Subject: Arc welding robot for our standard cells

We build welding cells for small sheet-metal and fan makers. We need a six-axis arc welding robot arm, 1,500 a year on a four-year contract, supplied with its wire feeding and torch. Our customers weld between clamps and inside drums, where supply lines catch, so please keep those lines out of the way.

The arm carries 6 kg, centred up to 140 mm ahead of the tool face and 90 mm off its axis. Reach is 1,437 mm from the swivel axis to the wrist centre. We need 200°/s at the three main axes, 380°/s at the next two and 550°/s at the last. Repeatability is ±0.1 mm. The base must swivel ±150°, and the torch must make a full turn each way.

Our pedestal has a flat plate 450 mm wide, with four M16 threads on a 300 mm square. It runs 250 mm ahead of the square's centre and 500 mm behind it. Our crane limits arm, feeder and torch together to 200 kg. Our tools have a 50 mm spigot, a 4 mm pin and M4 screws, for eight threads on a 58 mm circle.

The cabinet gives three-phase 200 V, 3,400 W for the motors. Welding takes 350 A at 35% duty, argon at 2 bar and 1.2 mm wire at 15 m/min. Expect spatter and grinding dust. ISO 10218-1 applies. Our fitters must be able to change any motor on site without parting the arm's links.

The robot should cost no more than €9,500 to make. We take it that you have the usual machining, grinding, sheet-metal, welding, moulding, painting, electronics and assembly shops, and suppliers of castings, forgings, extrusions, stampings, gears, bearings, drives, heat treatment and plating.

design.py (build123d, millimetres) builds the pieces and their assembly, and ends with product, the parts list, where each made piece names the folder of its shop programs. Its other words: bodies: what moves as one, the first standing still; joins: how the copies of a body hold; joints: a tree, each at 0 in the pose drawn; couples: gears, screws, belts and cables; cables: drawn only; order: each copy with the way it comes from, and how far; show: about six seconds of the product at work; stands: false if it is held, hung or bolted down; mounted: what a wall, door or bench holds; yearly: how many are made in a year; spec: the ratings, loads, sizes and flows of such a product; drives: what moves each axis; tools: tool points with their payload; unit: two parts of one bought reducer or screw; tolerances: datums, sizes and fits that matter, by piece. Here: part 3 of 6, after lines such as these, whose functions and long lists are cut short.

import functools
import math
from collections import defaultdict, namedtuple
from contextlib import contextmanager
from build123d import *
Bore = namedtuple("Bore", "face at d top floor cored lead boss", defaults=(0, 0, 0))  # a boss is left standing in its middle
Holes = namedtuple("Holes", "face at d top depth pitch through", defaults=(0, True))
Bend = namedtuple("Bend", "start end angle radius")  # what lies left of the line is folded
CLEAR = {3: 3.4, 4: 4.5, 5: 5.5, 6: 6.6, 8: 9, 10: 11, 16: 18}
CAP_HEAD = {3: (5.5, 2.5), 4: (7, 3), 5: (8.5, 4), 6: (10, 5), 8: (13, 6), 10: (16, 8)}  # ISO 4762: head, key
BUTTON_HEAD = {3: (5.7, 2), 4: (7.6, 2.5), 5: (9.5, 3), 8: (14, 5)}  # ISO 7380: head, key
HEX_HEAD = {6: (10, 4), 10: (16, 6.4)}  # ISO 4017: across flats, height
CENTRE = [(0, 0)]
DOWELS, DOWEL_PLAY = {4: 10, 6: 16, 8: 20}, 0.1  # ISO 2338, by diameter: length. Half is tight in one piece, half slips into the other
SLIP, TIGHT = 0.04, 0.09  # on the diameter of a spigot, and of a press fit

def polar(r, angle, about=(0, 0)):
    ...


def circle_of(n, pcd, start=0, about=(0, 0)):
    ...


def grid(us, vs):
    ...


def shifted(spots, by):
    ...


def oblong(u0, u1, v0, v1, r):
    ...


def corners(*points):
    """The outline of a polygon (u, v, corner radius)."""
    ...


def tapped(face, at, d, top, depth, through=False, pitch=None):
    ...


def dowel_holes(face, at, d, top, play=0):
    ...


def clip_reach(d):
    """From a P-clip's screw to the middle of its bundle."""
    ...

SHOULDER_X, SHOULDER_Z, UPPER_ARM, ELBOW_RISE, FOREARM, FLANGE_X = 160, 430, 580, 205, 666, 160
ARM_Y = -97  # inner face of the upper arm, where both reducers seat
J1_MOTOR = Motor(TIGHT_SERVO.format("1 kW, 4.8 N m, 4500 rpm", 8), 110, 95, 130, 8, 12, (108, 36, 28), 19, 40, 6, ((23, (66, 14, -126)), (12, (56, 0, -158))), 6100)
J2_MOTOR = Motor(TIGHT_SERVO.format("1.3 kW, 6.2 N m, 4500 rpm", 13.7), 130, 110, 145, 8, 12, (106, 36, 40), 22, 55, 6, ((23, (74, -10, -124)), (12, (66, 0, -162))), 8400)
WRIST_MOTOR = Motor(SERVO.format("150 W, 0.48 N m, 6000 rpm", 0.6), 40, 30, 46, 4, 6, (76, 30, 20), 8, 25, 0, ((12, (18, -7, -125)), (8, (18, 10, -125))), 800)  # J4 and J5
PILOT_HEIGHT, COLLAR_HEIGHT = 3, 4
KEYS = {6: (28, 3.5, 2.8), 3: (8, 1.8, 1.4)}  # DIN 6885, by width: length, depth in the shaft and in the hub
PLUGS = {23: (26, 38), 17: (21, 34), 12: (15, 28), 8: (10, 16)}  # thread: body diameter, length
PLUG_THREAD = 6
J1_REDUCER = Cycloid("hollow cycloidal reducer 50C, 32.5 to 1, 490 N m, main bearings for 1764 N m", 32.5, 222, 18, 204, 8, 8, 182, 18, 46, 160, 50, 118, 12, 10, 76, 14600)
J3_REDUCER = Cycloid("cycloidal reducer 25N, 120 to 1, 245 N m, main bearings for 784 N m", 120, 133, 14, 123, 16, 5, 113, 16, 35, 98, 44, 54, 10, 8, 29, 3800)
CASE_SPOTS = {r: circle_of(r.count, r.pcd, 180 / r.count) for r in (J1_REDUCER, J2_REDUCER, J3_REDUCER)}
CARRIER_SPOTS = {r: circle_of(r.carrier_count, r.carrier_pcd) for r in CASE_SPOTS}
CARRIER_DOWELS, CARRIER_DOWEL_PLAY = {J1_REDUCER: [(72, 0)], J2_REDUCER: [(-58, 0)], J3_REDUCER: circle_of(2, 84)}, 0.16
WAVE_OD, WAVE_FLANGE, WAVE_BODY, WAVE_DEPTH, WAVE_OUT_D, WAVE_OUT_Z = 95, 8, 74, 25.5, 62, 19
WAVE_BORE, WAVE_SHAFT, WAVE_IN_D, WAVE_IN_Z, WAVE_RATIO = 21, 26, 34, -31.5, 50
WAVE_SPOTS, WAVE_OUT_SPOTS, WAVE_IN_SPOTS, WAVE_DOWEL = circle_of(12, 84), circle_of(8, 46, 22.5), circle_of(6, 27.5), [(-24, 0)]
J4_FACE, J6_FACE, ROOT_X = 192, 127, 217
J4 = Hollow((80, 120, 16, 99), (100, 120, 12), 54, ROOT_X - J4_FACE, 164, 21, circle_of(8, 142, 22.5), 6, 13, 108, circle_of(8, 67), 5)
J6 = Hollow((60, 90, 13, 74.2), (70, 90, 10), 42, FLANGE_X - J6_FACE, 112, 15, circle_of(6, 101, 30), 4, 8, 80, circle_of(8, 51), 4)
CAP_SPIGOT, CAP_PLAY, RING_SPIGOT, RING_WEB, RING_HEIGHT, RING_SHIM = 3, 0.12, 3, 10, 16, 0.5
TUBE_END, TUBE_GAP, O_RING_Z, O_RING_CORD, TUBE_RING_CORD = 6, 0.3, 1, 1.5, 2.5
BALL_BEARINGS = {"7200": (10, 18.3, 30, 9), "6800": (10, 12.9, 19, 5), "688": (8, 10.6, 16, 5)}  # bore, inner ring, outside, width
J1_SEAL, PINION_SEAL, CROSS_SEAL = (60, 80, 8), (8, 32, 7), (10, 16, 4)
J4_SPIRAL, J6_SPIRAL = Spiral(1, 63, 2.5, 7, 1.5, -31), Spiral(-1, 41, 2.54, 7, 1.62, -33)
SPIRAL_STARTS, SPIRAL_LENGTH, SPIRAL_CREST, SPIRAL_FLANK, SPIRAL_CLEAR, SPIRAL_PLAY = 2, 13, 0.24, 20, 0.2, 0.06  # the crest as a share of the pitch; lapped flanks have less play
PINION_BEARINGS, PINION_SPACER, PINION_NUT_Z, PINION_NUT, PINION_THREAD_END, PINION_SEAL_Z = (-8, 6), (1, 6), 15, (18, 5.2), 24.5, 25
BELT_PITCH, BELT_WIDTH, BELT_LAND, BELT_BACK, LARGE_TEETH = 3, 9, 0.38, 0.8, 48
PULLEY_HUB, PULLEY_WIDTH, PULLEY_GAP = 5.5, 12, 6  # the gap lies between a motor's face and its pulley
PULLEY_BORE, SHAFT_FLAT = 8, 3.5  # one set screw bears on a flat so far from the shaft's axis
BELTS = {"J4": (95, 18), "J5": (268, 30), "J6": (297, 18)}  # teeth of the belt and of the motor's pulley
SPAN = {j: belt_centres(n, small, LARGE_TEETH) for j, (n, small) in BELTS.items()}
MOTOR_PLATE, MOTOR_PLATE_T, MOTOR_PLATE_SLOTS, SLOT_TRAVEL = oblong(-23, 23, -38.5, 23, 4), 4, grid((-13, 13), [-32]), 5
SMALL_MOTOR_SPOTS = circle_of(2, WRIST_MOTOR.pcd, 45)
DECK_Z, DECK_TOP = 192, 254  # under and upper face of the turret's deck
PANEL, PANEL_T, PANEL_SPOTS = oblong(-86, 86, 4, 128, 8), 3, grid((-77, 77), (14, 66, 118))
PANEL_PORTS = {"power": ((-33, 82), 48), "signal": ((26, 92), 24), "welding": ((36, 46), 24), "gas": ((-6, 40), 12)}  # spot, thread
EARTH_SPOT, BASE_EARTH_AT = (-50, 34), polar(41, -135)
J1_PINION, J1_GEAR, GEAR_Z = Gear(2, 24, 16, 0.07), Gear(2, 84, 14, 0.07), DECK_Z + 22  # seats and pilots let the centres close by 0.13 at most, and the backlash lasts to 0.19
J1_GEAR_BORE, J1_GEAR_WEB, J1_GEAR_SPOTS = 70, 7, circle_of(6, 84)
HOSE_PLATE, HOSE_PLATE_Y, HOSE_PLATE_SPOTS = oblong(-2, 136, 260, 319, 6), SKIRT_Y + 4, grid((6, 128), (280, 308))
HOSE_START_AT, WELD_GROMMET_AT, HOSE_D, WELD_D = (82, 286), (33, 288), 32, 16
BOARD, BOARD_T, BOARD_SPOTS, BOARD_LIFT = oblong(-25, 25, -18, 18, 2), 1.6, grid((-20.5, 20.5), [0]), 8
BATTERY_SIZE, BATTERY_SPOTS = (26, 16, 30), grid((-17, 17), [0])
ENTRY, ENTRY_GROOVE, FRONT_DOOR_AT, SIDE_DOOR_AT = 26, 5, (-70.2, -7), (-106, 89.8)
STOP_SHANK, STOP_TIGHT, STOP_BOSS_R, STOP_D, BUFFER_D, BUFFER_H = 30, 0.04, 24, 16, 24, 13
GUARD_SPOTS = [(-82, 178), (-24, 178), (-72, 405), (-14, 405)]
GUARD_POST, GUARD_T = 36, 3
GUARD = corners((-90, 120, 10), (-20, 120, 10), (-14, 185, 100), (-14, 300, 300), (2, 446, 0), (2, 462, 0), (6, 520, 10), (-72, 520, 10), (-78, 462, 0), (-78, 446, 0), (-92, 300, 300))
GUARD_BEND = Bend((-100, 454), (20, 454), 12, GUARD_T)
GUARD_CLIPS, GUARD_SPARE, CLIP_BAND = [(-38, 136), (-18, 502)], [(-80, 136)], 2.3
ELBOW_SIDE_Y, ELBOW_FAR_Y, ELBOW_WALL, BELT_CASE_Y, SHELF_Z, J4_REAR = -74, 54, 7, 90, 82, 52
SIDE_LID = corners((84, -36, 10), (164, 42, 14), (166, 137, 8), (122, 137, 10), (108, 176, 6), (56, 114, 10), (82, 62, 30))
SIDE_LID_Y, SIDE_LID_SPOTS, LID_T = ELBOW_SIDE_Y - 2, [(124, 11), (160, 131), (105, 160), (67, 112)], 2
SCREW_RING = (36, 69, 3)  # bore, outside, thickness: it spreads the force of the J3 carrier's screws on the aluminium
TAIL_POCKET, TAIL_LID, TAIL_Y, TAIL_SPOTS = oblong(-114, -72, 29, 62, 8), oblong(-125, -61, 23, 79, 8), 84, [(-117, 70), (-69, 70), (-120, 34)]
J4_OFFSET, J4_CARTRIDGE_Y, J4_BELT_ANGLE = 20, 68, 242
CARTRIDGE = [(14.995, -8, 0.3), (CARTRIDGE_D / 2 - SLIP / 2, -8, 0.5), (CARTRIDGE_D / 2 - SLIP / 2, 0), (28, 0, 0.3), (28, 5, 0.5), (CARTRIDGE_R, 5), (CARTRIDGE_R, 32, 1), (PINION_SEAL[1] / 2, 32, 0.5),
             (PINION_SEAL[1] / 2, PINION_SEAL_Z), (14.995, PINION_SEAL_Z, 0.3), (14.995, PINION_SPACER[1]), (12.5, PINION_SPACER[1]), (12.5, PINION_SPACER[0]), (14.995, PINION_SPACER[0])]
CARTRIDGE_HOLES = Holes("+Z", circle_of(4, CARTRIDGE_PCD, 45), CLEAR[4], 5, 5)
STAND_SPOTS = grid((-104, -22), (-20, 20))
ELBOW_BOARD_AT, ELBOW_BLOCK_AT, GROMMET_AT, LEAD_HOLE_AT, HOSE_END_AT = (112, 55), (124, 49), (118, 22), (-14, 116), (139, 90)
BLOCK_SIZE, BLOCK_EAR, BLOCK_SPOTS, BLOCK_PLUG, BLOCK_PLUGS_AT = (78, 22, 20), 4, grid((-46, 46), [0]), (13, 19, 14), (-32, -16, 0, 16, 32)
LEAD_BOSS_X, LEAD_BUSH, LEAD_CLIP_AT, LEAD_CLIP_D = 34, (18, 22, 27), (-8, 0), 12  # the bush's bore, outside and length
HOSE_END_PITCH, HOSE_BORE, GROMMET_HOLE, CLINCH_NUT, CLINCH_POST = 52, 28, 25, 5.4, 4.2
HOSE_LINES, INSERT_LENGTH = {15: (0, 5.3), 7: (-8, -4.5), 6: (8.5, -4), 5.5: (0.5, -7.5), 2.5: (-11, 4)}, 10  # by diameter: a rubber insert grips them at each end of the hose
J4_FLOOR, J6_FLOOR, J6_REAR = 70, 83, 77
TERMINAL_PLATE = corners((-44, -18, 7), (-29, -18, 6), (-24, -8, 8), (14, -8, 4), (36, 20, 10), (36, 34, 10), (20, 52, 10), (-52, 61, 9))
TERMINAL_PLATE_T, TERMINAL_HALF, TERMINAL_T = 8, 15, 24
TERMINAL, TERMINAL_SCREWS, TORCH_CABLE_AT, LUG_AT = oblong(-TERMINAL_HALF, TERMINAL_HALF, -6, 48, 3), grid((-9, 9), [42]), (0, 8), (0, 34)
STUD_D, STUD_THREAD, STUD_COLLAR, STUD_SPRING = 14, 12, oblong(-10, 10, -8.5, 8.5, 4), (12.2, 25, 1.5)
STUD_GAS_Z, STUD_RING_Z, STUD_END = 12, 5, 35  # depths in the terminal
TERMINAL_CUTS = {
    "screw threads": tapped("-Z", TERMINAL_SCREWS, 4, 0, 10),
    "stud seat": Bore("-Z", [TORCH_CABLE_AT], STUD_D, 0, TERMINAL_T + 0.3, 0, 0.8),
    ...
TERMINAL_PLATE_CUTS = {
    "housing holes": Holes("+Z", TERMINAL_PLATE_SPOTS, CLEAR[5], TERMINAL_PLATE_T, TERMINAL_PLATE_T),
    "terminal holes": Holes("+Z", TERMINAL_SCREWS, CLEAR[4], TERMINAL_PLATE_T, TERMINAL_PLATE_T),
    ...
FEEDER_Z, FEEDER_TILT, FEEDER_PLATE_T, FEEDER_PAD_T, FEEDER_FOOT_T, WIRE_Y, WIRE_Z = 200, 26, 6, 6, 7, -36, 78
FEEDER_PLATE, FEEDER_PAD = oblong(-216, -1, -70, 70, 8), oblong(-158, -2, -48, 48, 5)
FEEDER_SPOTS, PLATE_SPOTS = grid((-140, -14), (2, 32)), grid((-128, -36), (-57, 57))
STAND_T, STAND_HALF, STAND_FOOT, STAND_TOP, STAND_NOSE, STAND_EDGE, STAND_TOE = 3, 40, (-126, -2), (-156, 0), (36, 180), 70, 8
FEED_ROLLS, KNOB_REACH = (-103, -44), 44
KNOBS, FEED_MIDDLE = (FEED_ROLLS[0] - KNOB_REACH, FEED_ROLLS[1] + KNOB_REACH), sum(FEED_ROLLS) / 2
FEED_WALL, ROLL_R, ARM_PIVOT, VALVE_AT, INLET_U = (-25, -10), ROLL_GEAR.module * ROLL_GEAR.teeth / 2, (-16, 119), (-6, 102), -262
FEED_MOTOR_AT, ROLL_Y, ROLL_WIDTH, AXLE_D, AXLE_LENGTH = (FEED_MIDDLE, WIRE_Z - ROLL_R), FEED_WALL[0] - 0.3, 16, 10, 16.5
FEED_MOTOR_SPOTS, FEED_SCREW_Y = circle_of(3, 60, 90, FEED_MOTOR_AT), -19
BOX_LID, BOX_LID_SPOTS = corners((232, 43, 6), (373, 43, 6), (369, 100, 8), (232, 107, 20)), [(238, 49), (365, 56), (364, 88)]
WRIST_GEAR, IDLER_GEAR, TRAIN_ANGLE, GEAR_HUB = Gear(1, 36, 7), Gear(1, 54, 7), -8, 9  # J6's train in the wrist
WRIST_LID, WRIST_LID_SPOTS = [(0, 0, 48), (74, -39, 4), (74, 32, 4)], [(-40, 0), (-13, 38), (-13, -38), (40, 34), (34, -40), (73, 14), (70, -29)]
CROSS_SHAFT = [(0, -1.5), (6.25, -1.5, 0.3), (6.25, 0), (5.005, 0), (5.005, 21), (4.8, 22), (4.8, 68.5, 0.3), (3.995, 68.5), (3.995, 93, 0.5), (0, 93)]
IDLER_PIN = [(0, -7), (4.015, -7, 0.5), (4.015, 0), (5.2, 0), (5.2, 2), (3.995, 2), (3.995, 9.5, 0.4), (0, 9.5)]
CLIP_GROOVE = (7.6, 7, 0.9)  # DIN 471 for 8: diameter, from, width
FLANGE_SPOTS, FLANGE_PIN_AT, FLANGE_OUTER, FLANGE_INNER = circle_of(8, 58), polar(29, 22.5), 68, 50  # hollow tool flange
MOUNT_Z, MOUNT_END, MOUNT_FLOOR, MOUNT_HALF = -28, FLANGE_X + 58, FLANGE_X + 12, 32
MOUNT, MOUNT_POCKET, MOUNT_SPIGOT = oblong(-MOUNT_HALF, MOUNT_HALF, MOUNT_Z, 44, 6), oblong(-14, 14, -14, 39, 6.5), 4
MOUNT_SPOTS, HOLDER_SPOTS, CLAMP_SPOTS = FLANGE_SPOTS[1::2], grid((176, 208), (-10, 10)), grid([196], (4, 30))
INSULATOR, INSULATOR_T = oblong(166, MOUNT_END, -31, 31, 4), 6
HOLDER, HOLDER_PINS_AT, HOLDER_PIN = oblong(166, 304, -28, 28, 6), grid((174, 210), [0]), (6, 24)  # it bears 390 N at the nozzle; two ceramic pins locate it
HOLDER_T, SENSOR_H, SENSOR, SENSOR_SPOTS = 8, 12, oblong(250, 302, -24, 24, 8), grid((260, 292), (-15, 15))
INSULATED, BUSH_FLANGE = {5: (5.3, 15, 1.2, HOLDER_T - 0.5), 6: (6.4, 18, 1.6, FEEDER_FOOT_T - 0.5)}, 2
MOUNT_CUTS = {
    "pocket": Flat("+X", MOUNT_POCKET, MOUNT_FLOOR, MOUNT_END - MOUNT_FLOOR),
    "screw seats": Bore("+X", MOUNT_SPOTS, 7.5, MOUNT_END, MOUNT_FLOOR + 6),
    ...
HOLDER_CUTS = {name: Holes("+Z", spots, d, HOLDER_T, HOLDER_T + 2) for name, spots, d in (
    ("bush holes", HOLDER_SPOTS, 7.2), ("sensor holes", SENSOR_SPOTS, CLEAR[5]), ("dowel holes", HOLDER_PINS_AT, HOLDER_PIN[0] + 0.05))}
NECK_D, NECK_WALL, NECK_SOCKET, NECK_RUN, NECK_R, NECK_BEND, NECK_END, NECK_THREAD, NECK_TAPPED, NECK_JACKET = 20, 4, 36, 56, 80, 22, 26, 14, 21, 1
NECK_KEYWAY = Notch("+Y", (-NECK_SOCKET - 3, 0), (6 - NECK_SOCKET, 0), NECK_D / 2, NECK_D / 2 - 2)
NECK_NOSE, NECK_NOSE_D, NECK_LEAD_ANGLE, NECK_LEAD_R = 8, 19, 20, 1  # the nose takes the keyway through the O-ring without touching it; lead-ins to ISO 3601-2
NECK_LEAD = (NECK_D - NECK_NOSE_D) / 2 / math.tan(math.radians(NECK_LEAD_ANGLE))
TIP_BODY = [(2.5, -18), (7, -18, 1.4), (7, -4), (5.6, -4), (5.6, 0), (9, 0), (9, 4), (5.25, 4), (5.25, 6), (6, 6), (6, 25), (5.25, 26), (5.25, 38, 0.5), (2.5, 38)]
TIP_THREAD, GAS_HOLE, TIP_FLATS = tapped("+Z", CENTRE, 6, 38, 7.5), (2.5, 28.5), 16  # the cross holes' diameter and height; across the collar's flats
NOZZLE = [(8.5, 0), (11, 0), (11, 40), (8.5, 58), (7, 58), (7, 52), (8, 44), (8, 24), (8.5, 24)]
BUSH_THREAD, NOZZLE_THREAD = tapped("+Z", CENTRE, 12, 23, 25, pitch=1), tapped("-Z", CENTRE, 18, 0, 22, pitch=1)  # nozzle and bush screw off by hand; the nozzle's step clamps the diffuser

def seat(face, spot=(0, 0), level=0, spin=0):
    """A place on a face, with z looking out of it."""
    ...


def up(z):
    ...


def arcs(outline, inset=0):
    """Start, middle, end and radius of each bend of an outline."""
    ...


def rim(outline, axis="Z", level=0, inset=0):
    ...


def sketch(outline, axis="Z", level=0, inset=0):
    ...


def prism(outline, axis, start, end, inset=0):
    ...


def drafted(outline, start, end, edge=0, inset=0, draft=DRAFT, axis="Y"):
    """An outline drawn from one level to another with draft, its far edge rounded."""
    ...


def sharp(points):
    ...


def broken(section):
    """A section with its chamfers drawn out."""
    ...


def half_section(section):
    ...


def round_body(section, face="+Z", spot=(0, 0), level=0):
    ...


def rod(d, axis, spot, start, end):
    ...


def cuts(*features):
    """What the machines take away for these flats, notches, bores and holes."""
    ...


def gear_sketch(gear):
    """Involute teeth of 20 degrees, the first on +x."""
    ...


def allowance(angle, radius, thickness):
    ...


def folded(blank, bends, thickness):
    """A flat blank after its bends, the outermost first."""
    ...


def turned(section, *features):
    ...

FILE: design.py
def guide_section(joint, floor, rear):
    """Pressed into the housing up to its collar; its O-ring runs in the shaft."""
    r, (low, high) = joint.bore / 2, (O_RING_Z + way * 0.64 * TUBE_RING_CORD for way in (-1, 1))
    press, land, groove = r + 1 + TIGHT / 2, r - TUBE_GAP, r - 0.84 * TUBE_RING_CORD
    return [(r - 3.5, rear, 1), (press, rear, 0.6), (press, floor), (r + 4, floor), (r + 4, floor + 2), (land, floor + 2), (land, low), (groove, low),
            (groove, high), (land, high), (land, TUBE_END, 0.6), (r - 3.5, TUBE_END, 1)]


ROLL_TUBE, TWIST_TUBE = guide_section(J4, J4_FLOOR - J4_FACE, J4_REAR + 3 - J4_FACE), guide_section(J6, J6_FLOOR - J6_FACE, J6_REAR + 1 - J6_FACE)


def make_roll_tube():
    return turned(ROLL_TUBE)


def make_twist_tube():
    return turned(TWIST_TUBE)


def make_pinion_cartridge():
    return turned(CARTRIDGE, CARTRIDGE_HOLES)


def keyseat(d, width, middle):
    length, sink, _ = KEYS[width]
    return prism([(0, middle + way * (length - width) / 2, width / 2) for way in (-1, 1)], "X", d / 2 - sink, d / 2 + 0.1)


def keyway(d, width, start, end):
    return prism(oblong(0, d / 2 + KEYS[width][2], -width / 2, width / 2, 0), "Z", start, end)


def shaft_flat(start, end):
    return box(SHAFT_FLAT, PULLEY_BORE, -PULLEY_BORE, PULLEY_BORE, start, end)


def make_cross_shaft():
    with BuildPart() as shaft:
        revolve(half_section(CROSS_SHAFT), Axis.Z)
        add([keyseat(10, 3, GEAR_HUB / 2), shaft_flat(CROSS_SHAFT[-1][1] - 7, CROSS_SHAFT[-1][1])], mode=Mode.SUBTRACT)
    return shaft.part


def make_idler_pin():
    d, start, width = CLIP_GROOVE
    with BuildPart() as pin:
        revolve(half_section(IDLER_PIN), Axis.Z)
        revolve(half_section([(d / 2, start), (5, start), (5, start + width), (d / 2, start + width)]), Axis.Z, mode=Mode.SUBTRACT)
    return pin.part


def make_tip_body():
    with BuildPart() as body:
        revolve(half_section(TIP_BODY), Axis.Z)
        add([*cuts(TIP_THREAD), *[rod(GAS_HOLE[0], axis, (0, GAS_HOLE[1]), -8, 8) for axis in "XY"]], mode=Mode.SUBTRACT)
        add(box(-TIP_FLATS / 2, TIP_FLATS / 2, -10, 10, -20, 40), mode=Mode.INTERSECT)
    return body.part


def make_nozzle():
    return turned(NOZZLE, NOZZLE_THREAD)


def swan_neck(start, bore, outside):
    with BuildPart() as tube:
        with BuildLine(Plane.XZ):
            Line((start, 0), (NECK_RUN, 0))
            bend = CenterArc((NECK_RUN, NECK_R), NECK_R, -90, NECK_BEND)
            Line(bend @ 1, bend @ 1 + (bend % 1) * NECK_END)
        with BuildSketch(Plane.YZ.offset(start)):
            Circle(outside / 2)
            Circle(bore / 2, mode=Mode.SUBTRACT)
        sweep()
    return tube.part


def neck_spigot():
    """The outline of the neck's end that goes into the torch: a lead-in to the nose, and one from there to the O-ring's land."""
    nose, land = NECK_NOSE_D / 2, NECK_D / 2
    steps = [(0, 2 * nose - land), (NECK_LEAD, nose), (NECK_NOSE, nose), (NECK_NOSE + NECK_LEAD, land), (NECK_SOCKET, land)]
    with BuildLine() as outline:
        FilletPolyline(shifted(steps, (-NECK_SOCKET, 0)), radius=NECK_LEAD_R)
    return outline.wire()


def make_neck():
    bore, spigot = NECK_D / 2 - NECK_WALL, neck_spigot()
    with BuildPart() as neck:
        with BuildSketch():
            with BuildLine():
                add(spigot)
                Polyline(spigot @ 0, (-NECK_SOCKET, bore), (0, bore), spigot @ 1)
            make_face()
        revolve(axis=Axis.X)
        add(swan_neck(0, 2 * bore, NECK_D))
        add([NECK_MOUTH * rod(NECK_THREAD, "Z", (0, 0), -NECK_TAPPED, 0), *cuts(NECK_KEYWAY)], mode=Mode.SUBTRACT)
    return neck.part


NECK_MOUTH = Pos(NECK_RUN, 0, NECK_R) * Rot(0, -NECK_BEND, 0) * seat("+X", (0, -NECK_R), NECK_END)


# ---------------------------------------------------------------- gears: the teeth stand on z = 0
def tip(gear):
    return gear.module * (gear.teeth / 2 + 1)


PINION_LENGTH = DECK_TOP - COLLAR_HEIGHT - GEAR_Z + 1
CENTRE_GEAR = [(J1_GEAR_BORE / 2, 0, 0.5), (tip(J1_GEAR), 0), (tip(J1_GEAR), J1_GEAR.width), (70, J1_GEAR.width), (68, J1_GEAR_WEB), (J1_GEAR_BORE / 2, J1_GEAR_WEB)]
CENTRE_GEAR_HOLES = Holes("+Z", J1_GEAR_SPOTS, CLEAR[5], J1_GEAR_WEB, J1_GEAR_WEB)
SWIVEL_PINION = [(J1_MOTOR.shaft / 2, 0), (tip(J1_PINION), 0), (tip(J1_PINION), J1_PINION.width), (17, J1_PINION.width), (17, PINION_LENGTH, 1), (J1_MOTOR.shaft / 2, PINION_LENGTH, 0.5)]
WRIST_WHEEL = [(5, 0), (tip(WRIST_GEAR), 0), (tip(WRIST_GEAR), WRIST_GEAR.width), (8.5, WRIST_GEAR.width), (8.5, GEAR_HUB - 0.5), (6.9, GEAR_HUB - 0.5), (6.4, GEAR_HUB), (5, GEAR_HUB, 0.3)]
IDLER_WHEEL = [(7, 0), (tip(IDLER_GEAR), 0), (tip(IDLER_GEAR), IDLER_GEAR.width), (7.995, IDLER_GEAR.width, 0.3), (7.995, 1), (7, 1)]


def spur_gear(gear, section, holes=()):
    with BuildPart() as wheel:
        revolve(half_section([(r + (r == tip(gear)), *rest) for r, *rest in section]), Axis.Z)
        extrude(gear_sketch(gear), amount=max(p[1] for p in section), dir=(0, 0, 1), mode=Mode.INTERSECT)
        for hole in holes:
            add(hole, mode=Mode.SUBTRACT)
    return wheel.part


def make_centre_gear():
    return spur_gear(J1_GEAR, CENTRE_GEAR, cuts(CENTRE_GEAR_HOLES))


def make_swivel_pinion():
    return spur_gear(J1_PINION, SWIVEL_PINION, [keyway(J1_MOTOR.shaft, J1_MOTOR.key, 0, PINION_LENGTH)])


def make_wrist_gear():
    return spur_gear(WRIST_GEAR, WRIST_WHEEL, [keyway(10, 3, 0, GEAR_HUB)])


def make_idler_gear():
    return spur_gear(IDLER_GEAR, IDLER_WHEEL)


# ---------------------------------------------------------------- plates and bent sheet: the flat lies on z = 0
def plate(outline, thickness, *holes):
    """Holes are given as (spots, diameter)."""
    with BuildPart() as piece:
        with BuildSketch():
            add(sketch(outline))
            for spots, d in holes:
                with Locations(*spots):
                    Circle(d / 2, mode=Mode.SUBTRACT)
        extrude(amount=thickness)
    return piece.part

def make_connector_panel():
    return plate(PANEL, PANEL_T, (PANEL_SPOTS, CLEAR[5]), ([EARTH_SPOT], CLEAR[6]), *[([spot], thread + 0.5) for spot, thread in PANEL_PORTS.values()])


HOSE_PLATE_NUTS, ELBOW_LID_NUTS = circle_of(2, HOSE_END_PITCH, 0, HOSE_START_AT), circle_of(2, HOSE_END_PITCH, 90, HOSE_END_AT)
ELBOW_LID_POSTS = [polar(u, 90, ELBOW_BOARD_AT) for u, _ in BOARD_SPOTS]


def make_hose_plate():
    return plate(HOSE_PLATE, LID_T, (HOSE_PLATE_SPOTS, CLEAR[4]), ([HOSE_START_AT], HOSE_BORE), (HOSE_PLATE_NUTS, CLINCH_NUT), ([WELD_GROMMET_AT], GROMMET_HOLE))


def make_elbow_lid():
    return plate(SIDE_LID, LID_T, (SIDE_LID_SPOTS, CLEAR[4]), ([HOSE_END_AT], HOSE_BORE), (ELBOW_LID_NUTS, CLINCH_NUT), (ELBOW_LID_POSTS, CLINCH_POST))


def make_tail_lid():
    return plate(TAIL_LID, LID_T, (TAIL_SPOTS, CLEAR[4]))


def make_motor_box_lid():
    return plate(BOX_LID, LID_T, (BOX_LID_SPOTS, CLEAR[4]))


def make_wrist_lid():
    return plate(WRIST_LID, LID_T, (WRIST_LID_SPOTS, CLEAR[3]))


def make_screw_ring():
    bore, outside, thickness = SCREW_RING
    return plate([(0, 0, outside / 2)], thickness, (CENTRE, bore), (CARRIER_SPOTS[J3_REDUCER], CLEAR[8]))


def make_motor_plate():
    with BuildPart() as piece:
        add(plate(MOTOR_PLATE, MOTOR_PLATE_T, (CENTRE, WRIST_MOTOR.pilot + 0.2), (SMALL_MOTOR_SPOTS, WRIST_MOTOR.screw)))
        with BuildSketch(), Locations(*MOTOR_PLATE_SLOTS):  # the belt is tightened in these
            SlotCenterToCenter(SLOT_TRAVEL, CLEAR[4])
        extrude(amount=MOTOR_PLATE_T, mode=Mode.SUBTRACT)
    return piece.part


def guard_blank():
    return plate(GUARD, GUARD_T, (GUARD_SPOTS + GUARD_CLIPS + GUARD_SPARE, CLEAR[5]))


def make_cable_guard():
    return folded(guard_blank(), [GUARD_BEND], GUARD_T)


def stand_flat(x, z):
    """Where a point of a feeder leg's wall lies in the flat."""
    return x, STAND_HALF - 4 * STAND_T + allowance(90, STAND_T, STAND_T) + z - SHELF_Z


def lip_flat(u, beyond):
    """The same for a point u along its lip, and so far beyond the middle of the bend."""
    w = allowance(90, STAND_T, STAND_T) / 2 - FEEDER_PLATE_T - 2 * STAND_T + beyond
    return stand_flat(*polar(w, FEEDER_TILT + 90, polar(u, FEEDER_TILT, (0, FEEDER_Z))))


def leg_blank():
    half = allowance(90, STAND_T, STAND_T) / 2
    to_lip, (rear, front), (heel, toe), foot = half - STAND_HALF - STAND_T, STAND_TOP, STAND_FOOT, SHELF_Z + 3 * STAND_T
    outline = corners((heel, STAND_TOE, 5), (toe, STAND_TOE, 5), (*stand_flat(toe, foot), 0), (*stand_flat(*STAND_NOSE), 6), (*lip_flat(front, -half - 3), 0),
                      (*lip_flat(front, STAND_EDGE + to_lip), 5), (*lip_flat(rear, STAND_EDGE + to_lip), 5), (*lip_flat(rear, -half - 3), 0), (*stand_flat(heel, foot), 0))
    return plate(outline, STAND_T, ([(x, y) for x, y in STAND_SPOTS if y > 0] + [lip_flat(u, y + to_lip) for u, y in PLATE_SPOTS if y > 0], 7))


def leg_bends():
    ankle = STAND_HALF - 2 * STAND_T + allowance(90, STAND_T, STAND_T) / 2
    return [Bend(*[lip_flat(u, 0) for u in STAND_TOP], -90, STAND_T), Bend(*[(x, ankle) for x in STAND_FOOT], 90, STAND_T)]


def make_left_feeder_leg():
    return folded(leg_blank(), leg_bends(), STAND_T)


def make_right_feeder_leg():
    return mirror(make_left_feeder_leg(), Plane.XZ)


def make_feeder_plate():
    return plate(FEEDER_PLATE, FEEDER_PLATE_T, (PLATE_SPOTS, CLEAR[6]), (FEEDER_SPOTS, 6))


def make_torch_holder():
    return plate(HOLDER, HOLDER_T, *[(holes.at, holes.d) for holes in HOLDER_CUTS.values()])


def make_encoder_board():
    return plate(BOARD, BOARD_T, (BOARD_SPOTS, 3.2))


# ---------------------------------------------------------------- milled pieces
def make_feeder_pad():
    return plate(FEEDER_PAD, FEEDER_PAD_T, (FEEDER_SPOTS, CLEAR[6]))


def make_torch_insulator():
    return plate(INSULATOR, INSULATOR_T, (HOLDER_SPOTS, CLEAR[5]), (HOLDER_PINS_AT, CLEAR[6]))


def block(outline, thickness, features):
    with BuildPart() as piece:
        extrude(sketch(outline), amount=thickness)
        add(cuts(*features.values()), mode=Mode.SUBTRACT)
    return piece.part


def make_terminal_plate():
    return block(TERMINAL_PLATE, TERMINAL_PLATE_T, TERMINAL_PLATE_CUTS)


def make_welding_terminal():
    return block(TERMINAL, TERMINAL_T, TERMINAL_CUTS)


def make_torch_mount():
    with BuildPart() as mount:
        add(prism(MOUNT, "X", FLANGE_X, MOUNT_END))
        add(rod(FLANGE_INNER - SLIP, "X", (0, 0), FLANGE_X - MOUNT_SPIGOT, FLANGE_X))  # centres in the tool flange
        add(cuts(*MOUNT_CUTS.values()), mode=Mode.SUBTRACT)
    return mount.part


# ---------------------------------------------------------------- bought: standard parts
def hexagon(across, start, end):
    return prism(sharp(circle_of(6, across / math.cos(math.radians(30)))), "Z", start, end)


def box(x0, x1, y0, y1, z0, z1, r=0):
    return prism(oblong(x0, x1, y0, y1, r), "Z", z0, z1)


def unit(solids, hollows=()):
    with BuildPart() as piece:
        for solid in solids:
            add(solid)
        if hollows:
            add(list(hollows), mode=Mode.SUBTRACT)
    return piece.part


def ring(bore, outside, height, start=0):
    return turned([(bore / 2, start), (outside / 2, start), (outside / 2, start + height), (bore / 2, start + height)])


def shank(d, length):
    return [(0, -length), (d / 2, -length, min(0.12 * d, 0.6)), (d / 2, 0)]


def cap_screw(d, length):
    head, key = CAP_HEAD[d]
    return unit([round_body([*shank(d, length), (head / 2, 0), (head / 2, d, 0.1 * d), (0, d)])], [hexagon(key, 0.45 * d, d)])


def button_screw(d, length):
    r, height = BUTTON_HEAD[d][0] / 2, 0.55 * d
    with BuildPart() as screw:
        with BuildSketch(Plane.XZ):
            with BuildLine():
                Polyline((0.42 * r, height), (0, height), *broken([*shank(d, length), (r, 0), (r, 0.15 * height)]))
                RadiusArc((0.42 * r, height), (r, 0.15 * height), 1.2 * r)
            make_face()
        revolve(axis=Axis.Z)
        add(hexagon(BUTTON_HEAD[d][1], 0.4 * height, height), mode=Mode.SUBTRACT)
    return screw.part


def hex_bolt(d, length):
    return unit([round_body([*shank(d, length), (0, 0)]), hexagon(HEX_HEAD[d][0], 0, HEX_HEAD[d][1])])


def set_screw(d, length):
    return unit([round_body([*shank(d, length), (0, 0)])], [hexagon(d / 2, -2, 0)])


def nut(d, across, height, collar=0):
    return unit([hexagon(across, 0, height)] + [rod(0.92 * across, "Z", (0, 0), 0, height + collar)] * bool(collar), [rod(d, "Z", (0, 0), 0, height + collar)])


def round_nut():
    """A spring ring in its top face grips the thread. A socket in its four slots drives it from the cartridge's mouth."""
    (d, height), r = PINION_NUT, PINION_NUT[0] / 2
    return unit([ring(10, d, height - 1, 1), ring(10, 14, 1)], [Rot(0, 0, a) * box(r - 1.5, r + 1, -1.5, 1.5, 1, height) for a in range(0, 360, 90)])


def standoff(d, across, length, stud):
    return unit([Rot(0, 0, 30) * hexagon(across, 0, length), rod(d, "Z", (0, 0), -stud, 0)], [rod(d, "Z", (0, 0), length - 2 * d, length)])


HEXAGON_STANDOFF_M = 5  # thread, major diameter
HEXAGON_STANDOFF_L = 20  # length
HEXAGON_STANDOFF_AF = 8  # width across flats
HEXAGON_STANDOFF_DEPTH = 10.0  # thread depth from each end; half of L where it runs right through


def make_hexagon_standoff_standoff():
    up = (Align.CENTER, Align.CENTER, Align.MIN)
    with BuildPart() as standoff:
        Cylinder(0.59 * HEXAGON_STANDOFF_AF, HEXAGON_STANDOFF_L, align=up)
        chamfer(standoff.edges().filter_by(GeomType.CIRCLE), 0.08 * HEXAGON_STANDOFF_AF)  # turned ends, which cut the hexagon's corners
        with BuildSketch():
            RegularPolygon(HEXAGON_STANDOFF_AF / 2, 6, major_radius=False, rotation=30)
        extrude(amount=HEXAGON_STANDOFF_L, mode=Mode.INTERSECT)
        with Locations((0, 0, 0), (0, 0, HEXAGON_STANDOFF_L - HEXAGON_STANDOFF_DEPTH)):
            Cylinder(HEXAGON_STANDOFF_M / 2, HEXAGON_STANDOFF_DEPTH, align=up, mode=Mode.SUBTRACT)  # threads, at their major diameter
    return standoff.part


def parallel_key(width):
    return plate([(way * (KEYS[width][0] - width) / 2, 0, width / 2) for way in (-1, 1)], width)


def circlip():
    return unit([rod(10.2, "Z", (0, 0.2), 0, 0.8), box(-3.3, 3.3, -6.8, -2, 0, 0.8, 1)], [rod(CLIP_GROOVE[0], "Z", (0, 0), 0, 1), box(-0.9, 0.9, -8, 0, 0, 1), *[rod(1.2, "Z", (x, -5.2), 0, 1) for x in (-2.1, 2.1)]])


def screw_plug():
    return unit([round_body([*shank(10, 8), (7, 0), (7, 3, 0.4), (0, 3)])], [hexagon(5, -2, 3)])


def taper_plug():
    """Its taper of 1 in 16 isn't drawn."""
    return unit([round_body([*shank(10, 8), (0, 0)])], [hexagon(5, -4, 0)])


def shoulder_bush(d):
    """It keeps a screw and its washer from touching the piece that they hold."""
    (_, washer, _, sleeve), bore, r = INSULATED[d], d / 2 + 0.1, d / 2 + 0.9
    return turned([(bore, -sleeve), (r, -sleeve), (r, 0), (washer / 2 + 1, 0), (washer / 2 + 1, BUSH_FLANGE), (bore, BUSH_FLANGE)])


def eye_bolt():
    return unit([round_body([*shank(12, 20.5), (15, 0), (15, 3), (10, 10), (0, 10)]), Solid.make_torus(21, 6, Plane((0, 0, 27.2), (0, 0, 1), (0, 1, 0)))])


def buffer():
    return turned([(STOP_D / 2 - 0.15, 0, 0.4), (BUFFER_D / 2, 0), (BUFFER_D / 2, BUFFER_H, 1), (STOP_D / 2 - 0.15, BUFFER_H)])


def dowel(d, length=None):
    length = length or DOWELS[d]
    return turned([(0, 0), (d / 2, 0, 0.4), (d / 2, length, 0.4), (0, length)])


def end_cap():
    r = PINION_SEAL[1] / 2
    return turned([(r - 1.5, 0), (r + 0.02, 0, 0.4), (r + 0.02, 7), (11, 7), (11, 12, 1.5), (0, 12), (0, 10.5), (9.5, 10.5), (9.5, 5.5), (r - 1.5, 5.5)])


def p_clip(d):
    """Its legs lie on z = 0 round the screw, and the bundle runs along y."""
    r = d / 2 + CLIP_BAND
    return unit([rod(2 * r - 0.1, "Y", (-clip_reach(d), r), -6, 6), box(-clip_reach(d), 6, -5.5, 5.5, 0, 1.6)], [rod(d, "Y", (-clip_reach(d), r), -7, 7), rod(5.3, "Z", (0, 0), 0, 2)])


def grommet(hole, bore, wall, lip):
    r = hole / 2
    return turned([(bore / 2, -wall - 2), (r + lip, -wall - 2, 0.8), (r + lip, -wall), (r, -wall), (r, 0), (r + 3, 0), (r + 3, 2, 0.8), (bore / 2, 2)])


def entry_grommet(lines):
    """It stands on y = 0, and a wall's notch lies in the groove round its other three sides."""
    half, face = ENTRY / 2, ENTRY_GROOVE / 2
    lips = [box(-half - 2, half + 2, 0, ENTRY + 2, z, z + 2) for z in (-face - 2, face)]
    return unit([box(-half, half, 0, ENTRY, -face, face), *lips], [rod(d, "Z", (u, v), -face - 2, face + 2) for u, v, d in lines])


def lead_bush():
    bore, r, length = LEAD_BUSH[0] / 2, LEAD_BUSH[1] / 2 + 0.2, LEAD_BUSH[2]
    return turned([(bore, -length, 0.8), (r, -length, 0.8), (r, 0), (r + 2.5, 0), (r + 2.5, 2, 0.8), (bore, 2, 1)])


def edge_bush(tube):
    """It lines a guide tube's mouth, and holds by two ribs."""
    r = tube[0][0]
    ribs = [p for z in (-10, -6) for p in ((r - 0.2, z), (r + 0.04, z + 1.5), (r + 0.04, z + 2.5), (r - 0.2, z + 2.5))]
    return turned([(r - 1.5, -12, 0.5), (r - 0.2, -12), *ribs, (r - 0.2, 0), (r + 3, 0), (r + 3, 2.5, 1), (r - 1.5, 2.5, 2)])


def ball_track(size, r):
    """The angular contact bearings are drawn with their row of balls."""
    return vee(r, BALL_BEARINGS[size][3] / 2, 2.4) * (size == "7200")


def ball_inner(size):
    bore, shoulder, _, width = BALL_BEARINGS[size]
    return turned([(bore / 2, 0), (shoulder / 2, 0), *ball_track(size, shoulder / 2), (shoulder / 2, width), (bore / 2, width)])


def ball_outer(size):
    _, shoulder, outside, width = BALL_BEARINGS[size]
    r = shoulder / 2 + (0.03 if size == "7200" else 0.3)
    return turned([(outside / 2, 0, 0.3), (r, 0), *ball_track(size, r), (r, width), (outside / 2, width, 0.3)])


def vee(r, z, size):
    """A row of rollers, or their track, on a face that runs upward."""
    return [(r, z - size), (r + size, z), (r, z + size)]


def roller_inner(joint):
    bore, _, width, pitch = joint.bearing
    return turned([(bore / 2, 0, 0.7), (pitch / 2 - 0.03, 0), *vee(pitch / 2 - 0.03, width / 2, 0.27 * width), (pitch / 2 - 0.03, width), (bore / 2, width, 0.7)])


def roller_outer(joint):
    _, outside, width, pitch = joint.bearing
    return turned([(outside / 2, 0, 0.7), (pitch / 2 + 0.03, 0), *vee(pitch / 2 + 0.03, width / 2, 0.27 * width), (pitch / 2 + 0.03, width), (outside / 2, width, 0.7)])


def lip_seal(d, outside, width):
    """Its back lies on z = 0 and its lip looks up, toward the grease."""
    r, h = d / 2, (outside - d) / 2
    case = [(0.93, 0), (1, 0.1), (1, 0.9), (0.93, 1), (0.72, 1), (0.72, 0.28)]
    lip = [(0.3, 0.28), (0.36, 0.88), (0.23, 0.95), (0, 0.72), (0.2, 0.28), (0.22, 0)]
    return turned([(r + a * h, b * width) for a, b in case] + [(r + a * width, b * width) for a, b in lip])


def o_ring(bore, cord=O_RING_CORD):
    return unit([Solid.make_torus((bore + cord) / 2, cord / 2)])


def pitch_radius(teeth):
    return teeth * BELT_PITCH / math.tau


def pulley_rim(teeth, start, flange=2):
    r = pitch_radius(teeth) - BELT_LAND
    form = [(r, -0.17), (r, 0.17), (r - 1.28, 0.3), (r - 1.28, 0.7)]
    flanges = [rod(2 * (r + flange), "Z", (0, 0), z, z + 1) for z in (start, start + PULLEY_WIDTH - 1)]
    return [prism(sharp([polar(radius, 360 * (k + part) / teeth) for k in range(teeth) for radius, part in form]), "Z", start + 1, start + PULLEY_WIDTH - 1), *flanges]


PULLEY_THREADS = [tapped(face, [(0, PULLEY_HUB / 2)], 3, 10, 6.5) for face in ("+X", "+Y")]


def pulley(teeth):
    """The large one has no flanges, so that the belt slides on from the side."""
    return unit([*pulley_rim(teeth, PULLEY_HUB, -1.5 if teeth == LARGE_TEETH else 2), rod(20, "Z", (0, 0), 0, PULLEY_HUB)], [rod(PULLEY_BORE, "Z", (0, 0), 0, 20), *thread_rooms(*PULLEY_THREADS)])


def flange_pulley():
    """It sits on the strain wave unit's input and holds the cross shaft's outer bearing."""
    bore = round_body([(0, -5), (WAVE_IN_D / 2 + 0.01, -5), (WAVE_IN_D / 2 + 0.01, 0), (7, 0), (7, 1), (7.995, 1), (7.995, 7), (0, 7)])
    return unit(pulley_rim(LARGE_TEETH, -5), [bore, *cuts(Bore("+Z", WAVE_IN_SPOTS, 6, 7, 4), Bore("+Z", WAVE_IN_SPOTS, CLEAR[3], 4, 0))])


def belt(axis):
    """From the motor's pulley at the origin along +x; its teeth are drawn on the free runs."""
    loop = [(0, 0, pitch_radius(BELTS[axis][1])), (SPAN[axis], 0, pitch_radius(LARGE_TEETH))]
    bends, edges = arcs(loop, BELT_LAND), []
    for (start, middle, end, _), following in zip(bends, bends[::-1]):
        run = Vector(*following[0]) - Vector(*end)
        along, inward = run.normalized(), Vector(0, 0, 1).cross(run.normalized())
        teeth = [Vector(*end) + along * (k * BELT_PITCH + u) + inward * h for k in range(4, int(run.length / BELT_PITCH) - 3) for u, h in ((-1.1, 0), (-0.5, 1.15), (0.5, 1.15), (1.1, 0))]
        edges += [Edge.make_three_point_arc(start, middle, end), *Wire.make_polygon([end, *teeth, following[0]], False).edges()]
    return unit([Solid.extrude(Face(rim(loop, inset=-BELT_BACK), [Wire(edges)]), (0, 0, BELT_WIDTH))])


# ---------------------------------------------------------------- bought: motors and reducers
def thread_rooms(*threads):
    """The tapped holes of a bought piece."""
    return cuts(*[Bore(t.face, t.at, t.d, t.top, t.top - t.depth) for t in threads])


def motor_outline(motor, inset=0):
    """The square frame, its corners cut back for the screws."""
    half, reach = motor.frame / 2 - inset, (motor.pcd / 2 - CAP_HEAD[motor.screw][0] / 2 - 0.6) / math.sqrt(2)
    corner = [(half, reach - 0.07 * motor.frame), (reach + 0.04 * motor.frame, reach - 0.04 * motor.frame)]
    corner += [p[::-1] for p in corner[::-1]]
    return sharp([tuple(Vector(*p).rotate(Axis.Z, 90 * k))[:2] for k in range(4) for p in corner])


def socket_thread(motor, k):
    thread, (x, y, z) = motor.sockets[k]
    return tapped("+X", [(y, z)], thread, x, PLUG_THREAD + 1, pitch=1)


def sockets(motor, which):
    """The bosses and the threads of these sockets."""
    bosses = [rod(PLUGS[thread][0] + 3, "X", (y, z), x - (18 if motor.key else 12), x) for thread, (x, y, z) in [motor.sockets[k] for k in which]]
    return bosses, thread_rooms(*[socket_thread(motor, k) for k in which])


def on_brake(motor):
    return [0] if motor.key else []


def on_encoder(motor):
    return [1] if motor.key else [0, 1]


def rotor_section(motor, gap=0):
    """Encoder disc, brake disc, magnets and collar. With a gap, the room that they turn in."""
    (stator, brake, _), r, fit = motor.lengths, motor.frame / 4, 0.03 * bool(gap)
    discs = [(-stator - brake - 9, -stator - brake - 7, 0.8 * r), (-stator - brake / 2 - 3, -stator - brake / 2 + 3, 1.2 * r), (-stator + 12, -motor.flange - 8, r)]
    stem = motor.shaft / 2 + fit
    out = [(0, -stator - brake - 11 - gap), (stem, -stator - brake - 11 - gap)]
    for low, high, radius in discs:
        out += [(stem, low - gap), (radius + gap, low - gap), (radius + gap, high + gap), (stem, high + gap)]
    return out[:-1] + [(stem + 2, out[-1][1]), (stem + 2, COLLAR_HEIGHT)]


def rotor_room(motor):
    return round_body([*rotor_section(motor, 0.3), (0, COLLAR_HEIGHT)])


def stator(motor):
    half, length = motor.frame / 2, motor.lengths[0]
    solids = [box(-half, half, -half, half, -motor.flange, 0, 0.07 * motor.frame), prism(motor_outline(motor, 0.5), "Z", -length, -motor.flange),
              round_body([(0, 0), (motor.pilot / 2 - 0.015, 0), (motor.pilot / 2 - 0.015, PILOT_HEIGHT, 0.5), (0, PILOT_HEIGHT)])]
    solids += [box(-half - 8, -half + 2, -16, 16, -length + 8, -motor.flange - 14, 3)] * (motor is J2_MOTOR)  # lead duct
    grooves = [Rot(0, 0, a) * box(half - 2.5, half, y * half - 1.5, y * half + 1.5, -length + 12, -motor.flange - 12) for a in (0, 90, 270) for y in (-0.36, -0.12, 0.12, 0.36)]
    return unit(solids, [rotor_room(motor), *cuts(Bore("+Z", circle_of(4, motor.pcd, 45), CLEAR[motor.screw], 0, -motor.flange))] + grooves * bool(motor.key))


def key_height(motor):
    return motor.reach - 3 - KEYS[motor.key][0] / 2


def rotor(motor):
    body = round_body([*rotor_section(motor), (motor.shaft / 2, COLLAR_HEIGHT), (motor.shaft / 2, motor.reach, 0.5), (0, motor.reach)])
    return unit([body], [keyseat(motor.shaft, motor.key, key_height(motor)), *thread_rooms(shaft_thread(motor))] if motor.key else [shaft_flat(PULLEY_GAP, motor.reach)])


def shaft_thread(motor):
    return tapped("+Z", CENTRE, 6, motor.reach, 16)


def brake(motor):
    bosses, threads = sockets(motor, on_brake(motor))
    return unit([prism(motor_outline(motor), "Z", -sum(motor.lengths[:2]), -motor.lengths[0]), *bosses], [rotor_room(motor), *threads])


def encoder(motor):
    bosses, threads = sockets(motor, on_encoder(motor))
    cap = drafted([(0, 0, 0.42 * motor.frame)], -sum(motor.lengths[:2]), -sum(motor.lengths), 0.03 * motor.frame, axis="Z")
    return unit([cap, *bosses], [rotor_room(motor), *threads])


def motor_plug(thread):
    r, length = PLUGS[thread][0] / 2, PLUGS[thread][1]
    return turned([*shank(thread, PLUG_THREAD), (r, 0), (r, 0.4 * length, 0.5), (0.85 * r, 0.4 * length), (0.85 * r, 0.8 * length), (0.6 * r, length), (0, length)])


def main_bearings(reducer, play):
    r = reducer.carrier / 2 + play
    return [*vee(r, -reducer.below + 12, 4), *vee(r, reducer.above - 10, 4)]


def cycloid_case(reducer):
    c, inner, pilot = reducer, reducer.carrier / 2 + 0.03, reducer.pilot / 2 - SLIP / 2
    outside = [(pilot, c.above, 1), (pilot, c.flange), (c.od / 2, c.flange, 0.5), (c.od / 2, 0, 0.5), (pilot, 0), (pilot, -c.below, 1)]
    cover = [(inner, -c.below)] if c is J1_REDUCER else [(6, -c.below), (6, 4 - c.below), (inner, 4 - c.below)]
    return turned([*cover, *main_bearings(c, 0.03), (inner, c.above), *outside], Bore("+Z", CASE_SPOTS[c], CLEAR[c.screw], c.flange, 0))


def carrier_threads(reducer):
    return tapped("+Z", CARRIER_SPOTS[reducer], reducer.carrier_screw, reducer.face, 18)


def cycloid_carrier(reducer):
    c, r, bore, back = reducer, reducer.carrier / 2 - SLIP / 2, reducer.sleeve / 2 + 0.03, 6 - reducer.below
    return turned([(bore, back), (r, back), *main_bearings(c, -SLIP / 2), (r, c.face, 1), (bore, c.face), *vee(bore, 10, 3)[::-1]],
                  carrier_threads(c), dowel_holes("+Z", CARRIER_DOWELS[c], 8, c.face, CARRIER_DOWEL_PLAY))


SLEEVE_THREADS = tapped("-Z", J1_GEAR_SPOTS, 5, DECK_Z - GEAR_Z, 9.5)


def hollow_sleeve():
    r, face, spigot = J1_REDUCER.sleeve / 2, DECK_Z - GEAR_Z, J1_GEAR_BORE / 2 - SLIP / 2
    section = [(31.5, face - 5), (spigot, face - 5, 0.5), (spigot, face), (47, face), (47, face + 9.5), (r, face + 9.5), *vee(r, 10, 3), (r, 44), (31.5, 44)]
    return unit([round_body(section)], thread_rooms(SLEEVE_THREADS))


def input_sleeve(reducer, motor, motor_y):
    r, mouth, floor, bore = reducer.sleeve / 2, motor_y - ARM_Y - COLLAR_HEIGHT, motor_y - ARM_Y - motor.reach - 2, motor.shaft / 2 + 0.01
    return unit([round_body([(0, 5 - reducer.below), (r, 5 - reducer.below), *vee(r, 10, 3), (r, mouth, 0.5), (bore, mouth, 0.5), (bore, floor), (0, floor)])], [keyway(motor.shaft, motor.key, floor, mouth)])


WAVE_OUT_THREADS, WAVE_IN_THREADS = tapped("+Z", WAVE_OUT_SPOTS, 4, WAVE_OUT_Z, 6), tapped("-Z", WAVE_IN_SPOTS, 3, WAVE_IN_Z, 4.5)


def wave_housing():
    r, room, bore, top = WAVE_BODY / 2 - 0.01, WAVE_OUT_D / 2 + 0.03, WAVE_SHAFT / 2 + 0.03, WAVE_OUT_Z - 3
    outside = [(r, top, 0.8), (r, WAVE_FLANGE), (WAVE_OD / 2, WAVE_FLANGE), (WAVE_OD / 2, 0), (r, 0), (r, -WAVE_DEPTH, 0.8)]
    return turned([(bore, -WAVE_DEPTH), *vee(bore, -18, 2), (bore, 2), (room, 2), *vee(room, 10, 3), (room, top), *outside], Bore("+Z", WAVE_SPOTS, 3.5, WAVE_FLANGE, 0))


def wave_output():
    r, bore = WAVE_OUT_D / 2 - SLIP / 2, WAVE_SHAFT / 2 + 0.45
    return unit([round_body([(bore, 2.3), (r, 2.3), *vee(r, 10, 3), (r, WAVE_OUT_Z, 0.2), (bore, WAVE_OUT_Z)])], thread_rooms(WAVE_OUT_THREADS) + cuts(dowel_holes("+Z", WAVE_DOWEL, 4, WAVE_OUT_Z, DOWEL_PLAY)))


def wave_input():
    r, top, collar = WAVE_SHAFT / 2, WAVE_OUT_Z + 1, -WAVE_DEPTH - 0.4
    section = [(WAVE_BORE / 2, WAVE_IN_Z), (WAVE_IN_D / 2, WAVE_IN_Z, 0.3), (WAVE_IN_D / 2, collar), (r, collar), *vee(r, -18, 2), (r, top), (WAVE_BORE / 2, top)]
    return unit([round_body(section)], thread_rooms(WAVE_IN_THREADS))


def tooth_half(spiral, depth):
    """Half the thickness of a pinion's tooth, so far under its crest."""
    return SPIRAL_CREST * spiral.pitch / 2 + depth * math.tan(math.radians(SPIRAL_FLANK))


def hypoid_ring(joint, spiral, offset, cartridge, angle):
    """Its face clamps shim and inner ring on z = 0; the band of teeth looks down. Each gap is the track of a pinion's tooth.
    The pinion lies off the middle by the offset, and its cartridge's face so far along it."""
    bore, pilot, land, r = joint.bore / 2 + 0.3, joint.bearing[0] / 2 - 0.01, joint.bearing[3] / 2 - 2, joint.ring_d / 2
    section = [(bore, RING_SPIGOT), (bore, -RING_WEB), (pilot, -RING_WEB), (pilot, -RING_HEIGHT), (r, -RING_HEIGHT), (r, -1), (land, -1), (land, 0), (pilot, 0), (pilot, RING_SPIGOT, 0.4)]
    near, far = (math.sqrt(radius**2 - offset**2) for radius in (pilot - 1, r + 1))

    def flank(depth, side):
        crest = cartridge + spiral.start + side * (tooth_half(spiral, depth) + SPIRAL_PLAY)
        turn = lambda s: spiral.hand * (crest - s) / spiral.pitch * 360 / spiral.teeth - angle
        return Edge.make_spline([Vector(spiral.hand * s, -offset, spiral.mesh - RING_HEIGHT - depth).rotate(Axis.Z, turn(s)) for s in (near + (far - near) * k / 6 for k in range(7))])

    def level(depth):
        a, b = flank(depth, -1), flank(depth, 1)
        return Wire([a, Edge.make_line(a @ 1, b @ 1), b, Edge.make_line(b @ 0, a @ 0)])

    gap = Solid.make_loft([level(-SPIRAL_CLEAR), level(spiral.mesh + 0.1)], True)
    holes = cuts(Bore("+Z", joint.ring_spots, CLEAR[joint.ring_screw], RING_SPIGOT, -RING_WEB))
    return unit([round_body(section)], holes + [Rot(0, 0, 360 * k / spiral.teeth) * gap for k in range(spiral.teeth)])


def ring_shim(joint):
    return ring(joint.bearing[0] + 0.1, round(joint.bearing[3]) - 4, RING_SHIM)


def hypoid_pinion(spiral, facing, shank_section):
    """Drawn in its cartridge's frame. One tooth's crest starts on the side that faces the ring gear."""
    s, depth, lead = spiral, spiral.mesh + SPIRAL_CLEAR, SPIRAL_STARTS * spiral.pitch
    sides = [(s.r - d, 0, way * (s.pitch / 2 - tooth_half(s, d))) for d, way in ((-0.1, -1), (-0.1, 1), (depth, 1), (depth, -1))]
    groove = Solid.sweep(Face(Wire.make_polygon(sides)), Wire([Edge.make_helix(lead, lead, s.r, lefthand=s.hand < 0)]), is_frenet=True)
    with BuildPart() as pinion:
        add(rod(2 * s.r, "Z", (0, 0), s.start, s.start + SPIRAL_LENGTH))
        for k in range(-SPIRAL_STARTS, math.ceil(SPIRAL_LENGTH / s.pitch) + 1):
            add(up(s.start + (k - 0.5) * s.pitch) * Rot(0, 0, facing) * groove, mode=Mode.SUBTRACT)
        add(round_body([(0, s.start + SPIRAL_LENGTH), (shank_section[0][0], s.start + SPIRAL_LENGTH), *shank_section]))
    return pinion.part


ROLL_PINION_END = BELT_CASE_Y - J4_CARTRIDGE_Y + PULLEY_GAP + 2 * PULLEY_HUB + PULLEY_WIDTH


def roll_pinion():
    shoulder = PINION_BEARINGS[0]
    section = [(5.2, shoulder - 6), (7.5, shoulder - 3), (7.5, shoulder), (5, shoulder), (5, PINION_THREAD_END, 0.3), (4, PINION_THREAD_END), (4, ROLL_PINION_END, 0.5), (0, ROLL_PINION_END)]
    return unit([hypoid_pinion(J4_SPIRAL, 0, section)], [shaft_flat(ROLL_PINION_END - 7, ROLL_PINION_END)])


def twist_pinion():
    shoulder = PINION_BEARINGS[0] - GEAR_HUB
    section = [(6.25, shoulder), (5, shoulder), (5, PINION_THREAD_END, 0.3), (0, PINION_THREAD_END)]
    return unit([hypoid_pinion(J6_SPIRAL, -TRAIN_ANGLE, section)], [keyseat(10, 3, shoulder + GEAR_HUB / 2)])

# ---------------------------------------------------------------- bought: wiring, feeder and torch
def panel_socket(thread):
    r = thread / 2
    return unit([round_body([(0, -18), (r - 2, -18), (r - 2, -12), (r, -12), (r, 0), (r + 4, 0), (r + 4, 3, 0.5), (r + 1, 3), (r + 1, 18, 1), (r - 2, 18), (r - 2, 6), (0, 6)]),
                 box(r - 3.5, r - 1, -1, 1, 6, 17), *[rod(0.08 * thread, "Z", spot, 6, 14) for spot in circle_of(6, 0.45 * thread, 30)]])


def gas_fitting(thread, length):
    return unit([hexagon(thread + 4, 0, 6), round_body([*shank(thread, length), (5.5, 0), (5.5, 16, 1), (0, 16)])], [rod(4, "Z", (0, 0), -length, 16)])


def hose_end():
    ears = circle_of(2, HOSE_END_PITCH)
    collar = round_body([(0, 0), (20.5, 0), (20.5, 12), (19, 12), (19, 15), (20.5, 15), (20.5, 26, 1.5), (0, 26)])
    return unit([plate([(*ears[0], 6), (0, 0.01, 21), (*ears[1], 6), (0, -0.01, 21)], 4, (ears, CLEAR[4])), collar], [rod(HOSE_BORE, "Z", (0, 0), 0, 30), rod(HOSE_D + 0.4, "Z", (0, 0), 8, 30)])


def hose_insert():
    return plate([(0, 0, HOSE_BORE / 2 + 0.3)], INSERT_LENGTH, *[([spot], d) for d, spot in HOSE_LINES.items()])


def plug_block():
    (length, width, height), (along, across, tall) = BLOCK_SIZE, BLOCK_PLUG
    plugs = [box(x - along / 2, x + along / 2, -across / 2, across / 2, height, height + tall, 1) for x in BLOCK_PLUGS_AT]
    return unit([box(-length / 2, length / 2, -width / 2, width / 2, 0, height, 3), plate([(*spot, 5) for spot in BLOCK_SPOTS], BLOCK_EAR, (BLOCK_SPOTS, CLEAR[4])), *plugs])


def battery():
    width, depth, height = BATTERY_SIZE
    return unit([plate([(*spot, 3.5) for spot in BATTERY_SPOTS], 2, (BATTERY_SPOTS, 3.2)), box(-width / 2, width / 2, -depth / 2, depth / 2, 0, height, 1.5)])


def cable_lug(lug):
    throat, axis = lug.reach - lug.barrel, (0, lug.tube / 2 + 0.1)
    palm = plate([(0, 0, lug.width / 2), (throat, 0, 0.4 * lug.tube)], lug.palm, (CENTRE, lug.hole))
    return unit([palm, rod(lug.tube, "X", axis, throat - 2, lug.reach)], [rod(lug.bore, "X", axis, throat, lug.reach)])


STUD_SHOULDER = 0.3 - TERMINAL_T


def cable_stud():
    """The torch cable's rear end. A nut draws its collar against the terminal. The oblong collar turns the cross hole, between two O-rings, to the gas port."""
    r, thread = STUD_D / 2 - SLIP, STUD_THREAD / 2
    groove = [(r, -STUD_RING_Z - 1), (r - 1.15, -STUD_RING_Z - 1), (r - 1.15, 1 - STUD_RING_Z), (r, 1 - STUD_RING_Z)]
    pin = round_body([(0, -STUD_END), (thread, -STUD_END, 0.6), (thread, STUD_SHOULDER), (r, STUD_SHOULDER, 0.4), *groove, (r, 0), (r, 10), (9, 10), (9, 30, 1), (0, 30)])
    return unit([pin, prism(STUD_COLLAR, "Z", 0, 10)], [rod(5, "Z", (0, 0), -STUD_GAS_Z - 2.5, 30), rod(4, "X", (0, -STUD_GAS_Z), -r, r)])


CABLE_HEAD_THREADS, SWIVEL_X = tapped("-Y", CLAMP_SPOTS, 8, -14, 14), 146


def spindle_section(play=0):
    return [(8 + play, MOUNT_FLOOR - 1), *vee(8 + play, MOUNT_FLOOR + 6, 2), (8 + play, MOUNT_FLOOR + 17 + play), (0, MOUNT_FLOOR + 17 + play)]


def cable_head():
    """The torch cable's insulated front end. Current and gas pass through its swivel, so J4 and J6 don't twist the cable."""
    body = [Pos(0, -0.3, 0) * prism(MOUNT_POCKET, "X", MOUNT_FLOOR, MOUNT_END - 1, 0.3), rod(18, "X", (0, -3), MOUNT_END - 1, MOUNT_END + 6)]
    return unit(body, [round_body([(0, MOUNT_FLOOR - 1), *spindle_section(0.04)], "+X"), *thread_rooms(CABLE_HEAD_THREADS)])


def cable_swivel():
    return unit([round_body([(0, SWIVEL_X), (10.5, SWIVEL_X, 1), (10.5, MOUNT_FLOOR - 1), *spindle_section()], "+X")])


WIRE, FRAME_ENDS = (WIRE_Y, WIRE_Z), (KNOBS[0] - 15, KNOBS[1] + 13)
ARM_PIVOTS = [(FEED_ROLLS[0] - ARM_PIVOT[0], ARM_PIVOT[1]), (FEED_ROLLS[1] + ARM_PIVOT[0], ARM_PIVOT[1])]
PIVOT_D, PIVOT_LENGTH, PIVOT_THREAD, PIVOT_HEAD, PIVOT_PLAY = 8, 25, 11, (13, 5.5), 0.2  # ISO 7379 shoulder screws: each arm swings freely under its knob
KNOB_HOLE, KNOB_TURNS, ARM_LIFT = 10, 6, 2  # with its knob unscrewed, an arm lifts by these degrees and frees the wire
FEEDER_THREADS = [tapped("-Y", grid(FEED_ROLLS, [WIRE_Z - ROLL_R]), 6, FEED_WALL[0], 11), tapped("-Y", ARM_PIVOTS, 6, FEED_WALL[0], PIVOT_THREAD + 2), tapped("+Z", grid(KNOBS, [WIRE_Y]), 8, WIRE_Z + 14, 9),
                  tapped("+Y", [VALVE_AT], 8, FEED_WALL[1], 9), tapped("-X", [WIRE], 12, FRAME_ENDS[0], 9), tapped("+X", [WIRE], 12, FRAME_ENDS[1], 8.5)]
ARM_THREAD, INLET_THREAD, BOOT_THREAD = tapped("+Y", [(0, WIRE_Z + ROLL_R)], 6, -45, 10), tapped("-X", [WIRE], 12, INLET_U, 9), tapped("+Z", CENTRE, 12, 50, 9)


def feeder_frame():
    foot = up(FEEDER_PAD_T) * plate(oblong(-152, -3, -26, 46, 6), FEEDER_FOOT_T, (FEEDER_SPOTS, 8))
    wall = prism(corners((-148, FEEDER_PAD_T + 1, 0), (-8, FEEDER_PAD_T + 1, 0), (12, 56, 8), (12, 126, 8), (-161, 126, 8), (-161, 56, 8)), "Y", *FEED_WALL)
    guides = [box(u, u + 26, -50, -20, WIRE_Z - 20, WIRE_Z + 14, 2) for u in (FRAME_ENDS[0], FRAME_ENDS[1] - 26)] + [box(FEED_MIDDLE - 8, FEED_MIDDLE + 8, -46, -20, WIRE_Z - 5, WIRE_Z + 5, 2)]
    seats = cuts(Bore("+Y", [FEED_MOTOR_AT], 40, 0, FEED_WALL[1] - 11), Bore("-Y", FEED_MOTOR_SPOTS, 10, FEED_WALL[0], FEED_SCREW_Y), Bore("-Y", FEED_MOTOR_SPOTS, CLEAR[5], FEED_SCREW_Y, 0))
    return unit([foot, wall, *guides, prism(oblong(-140, -14, 22, 30, 3), "Y", -42, -20)], [rod(3, "X", WIRE, -170, 20), rod(16, "Y", FEED_MOTOR_AT, *FEED_WALL), *seats, *thread_rooms(*FEEDER_THREADS)])
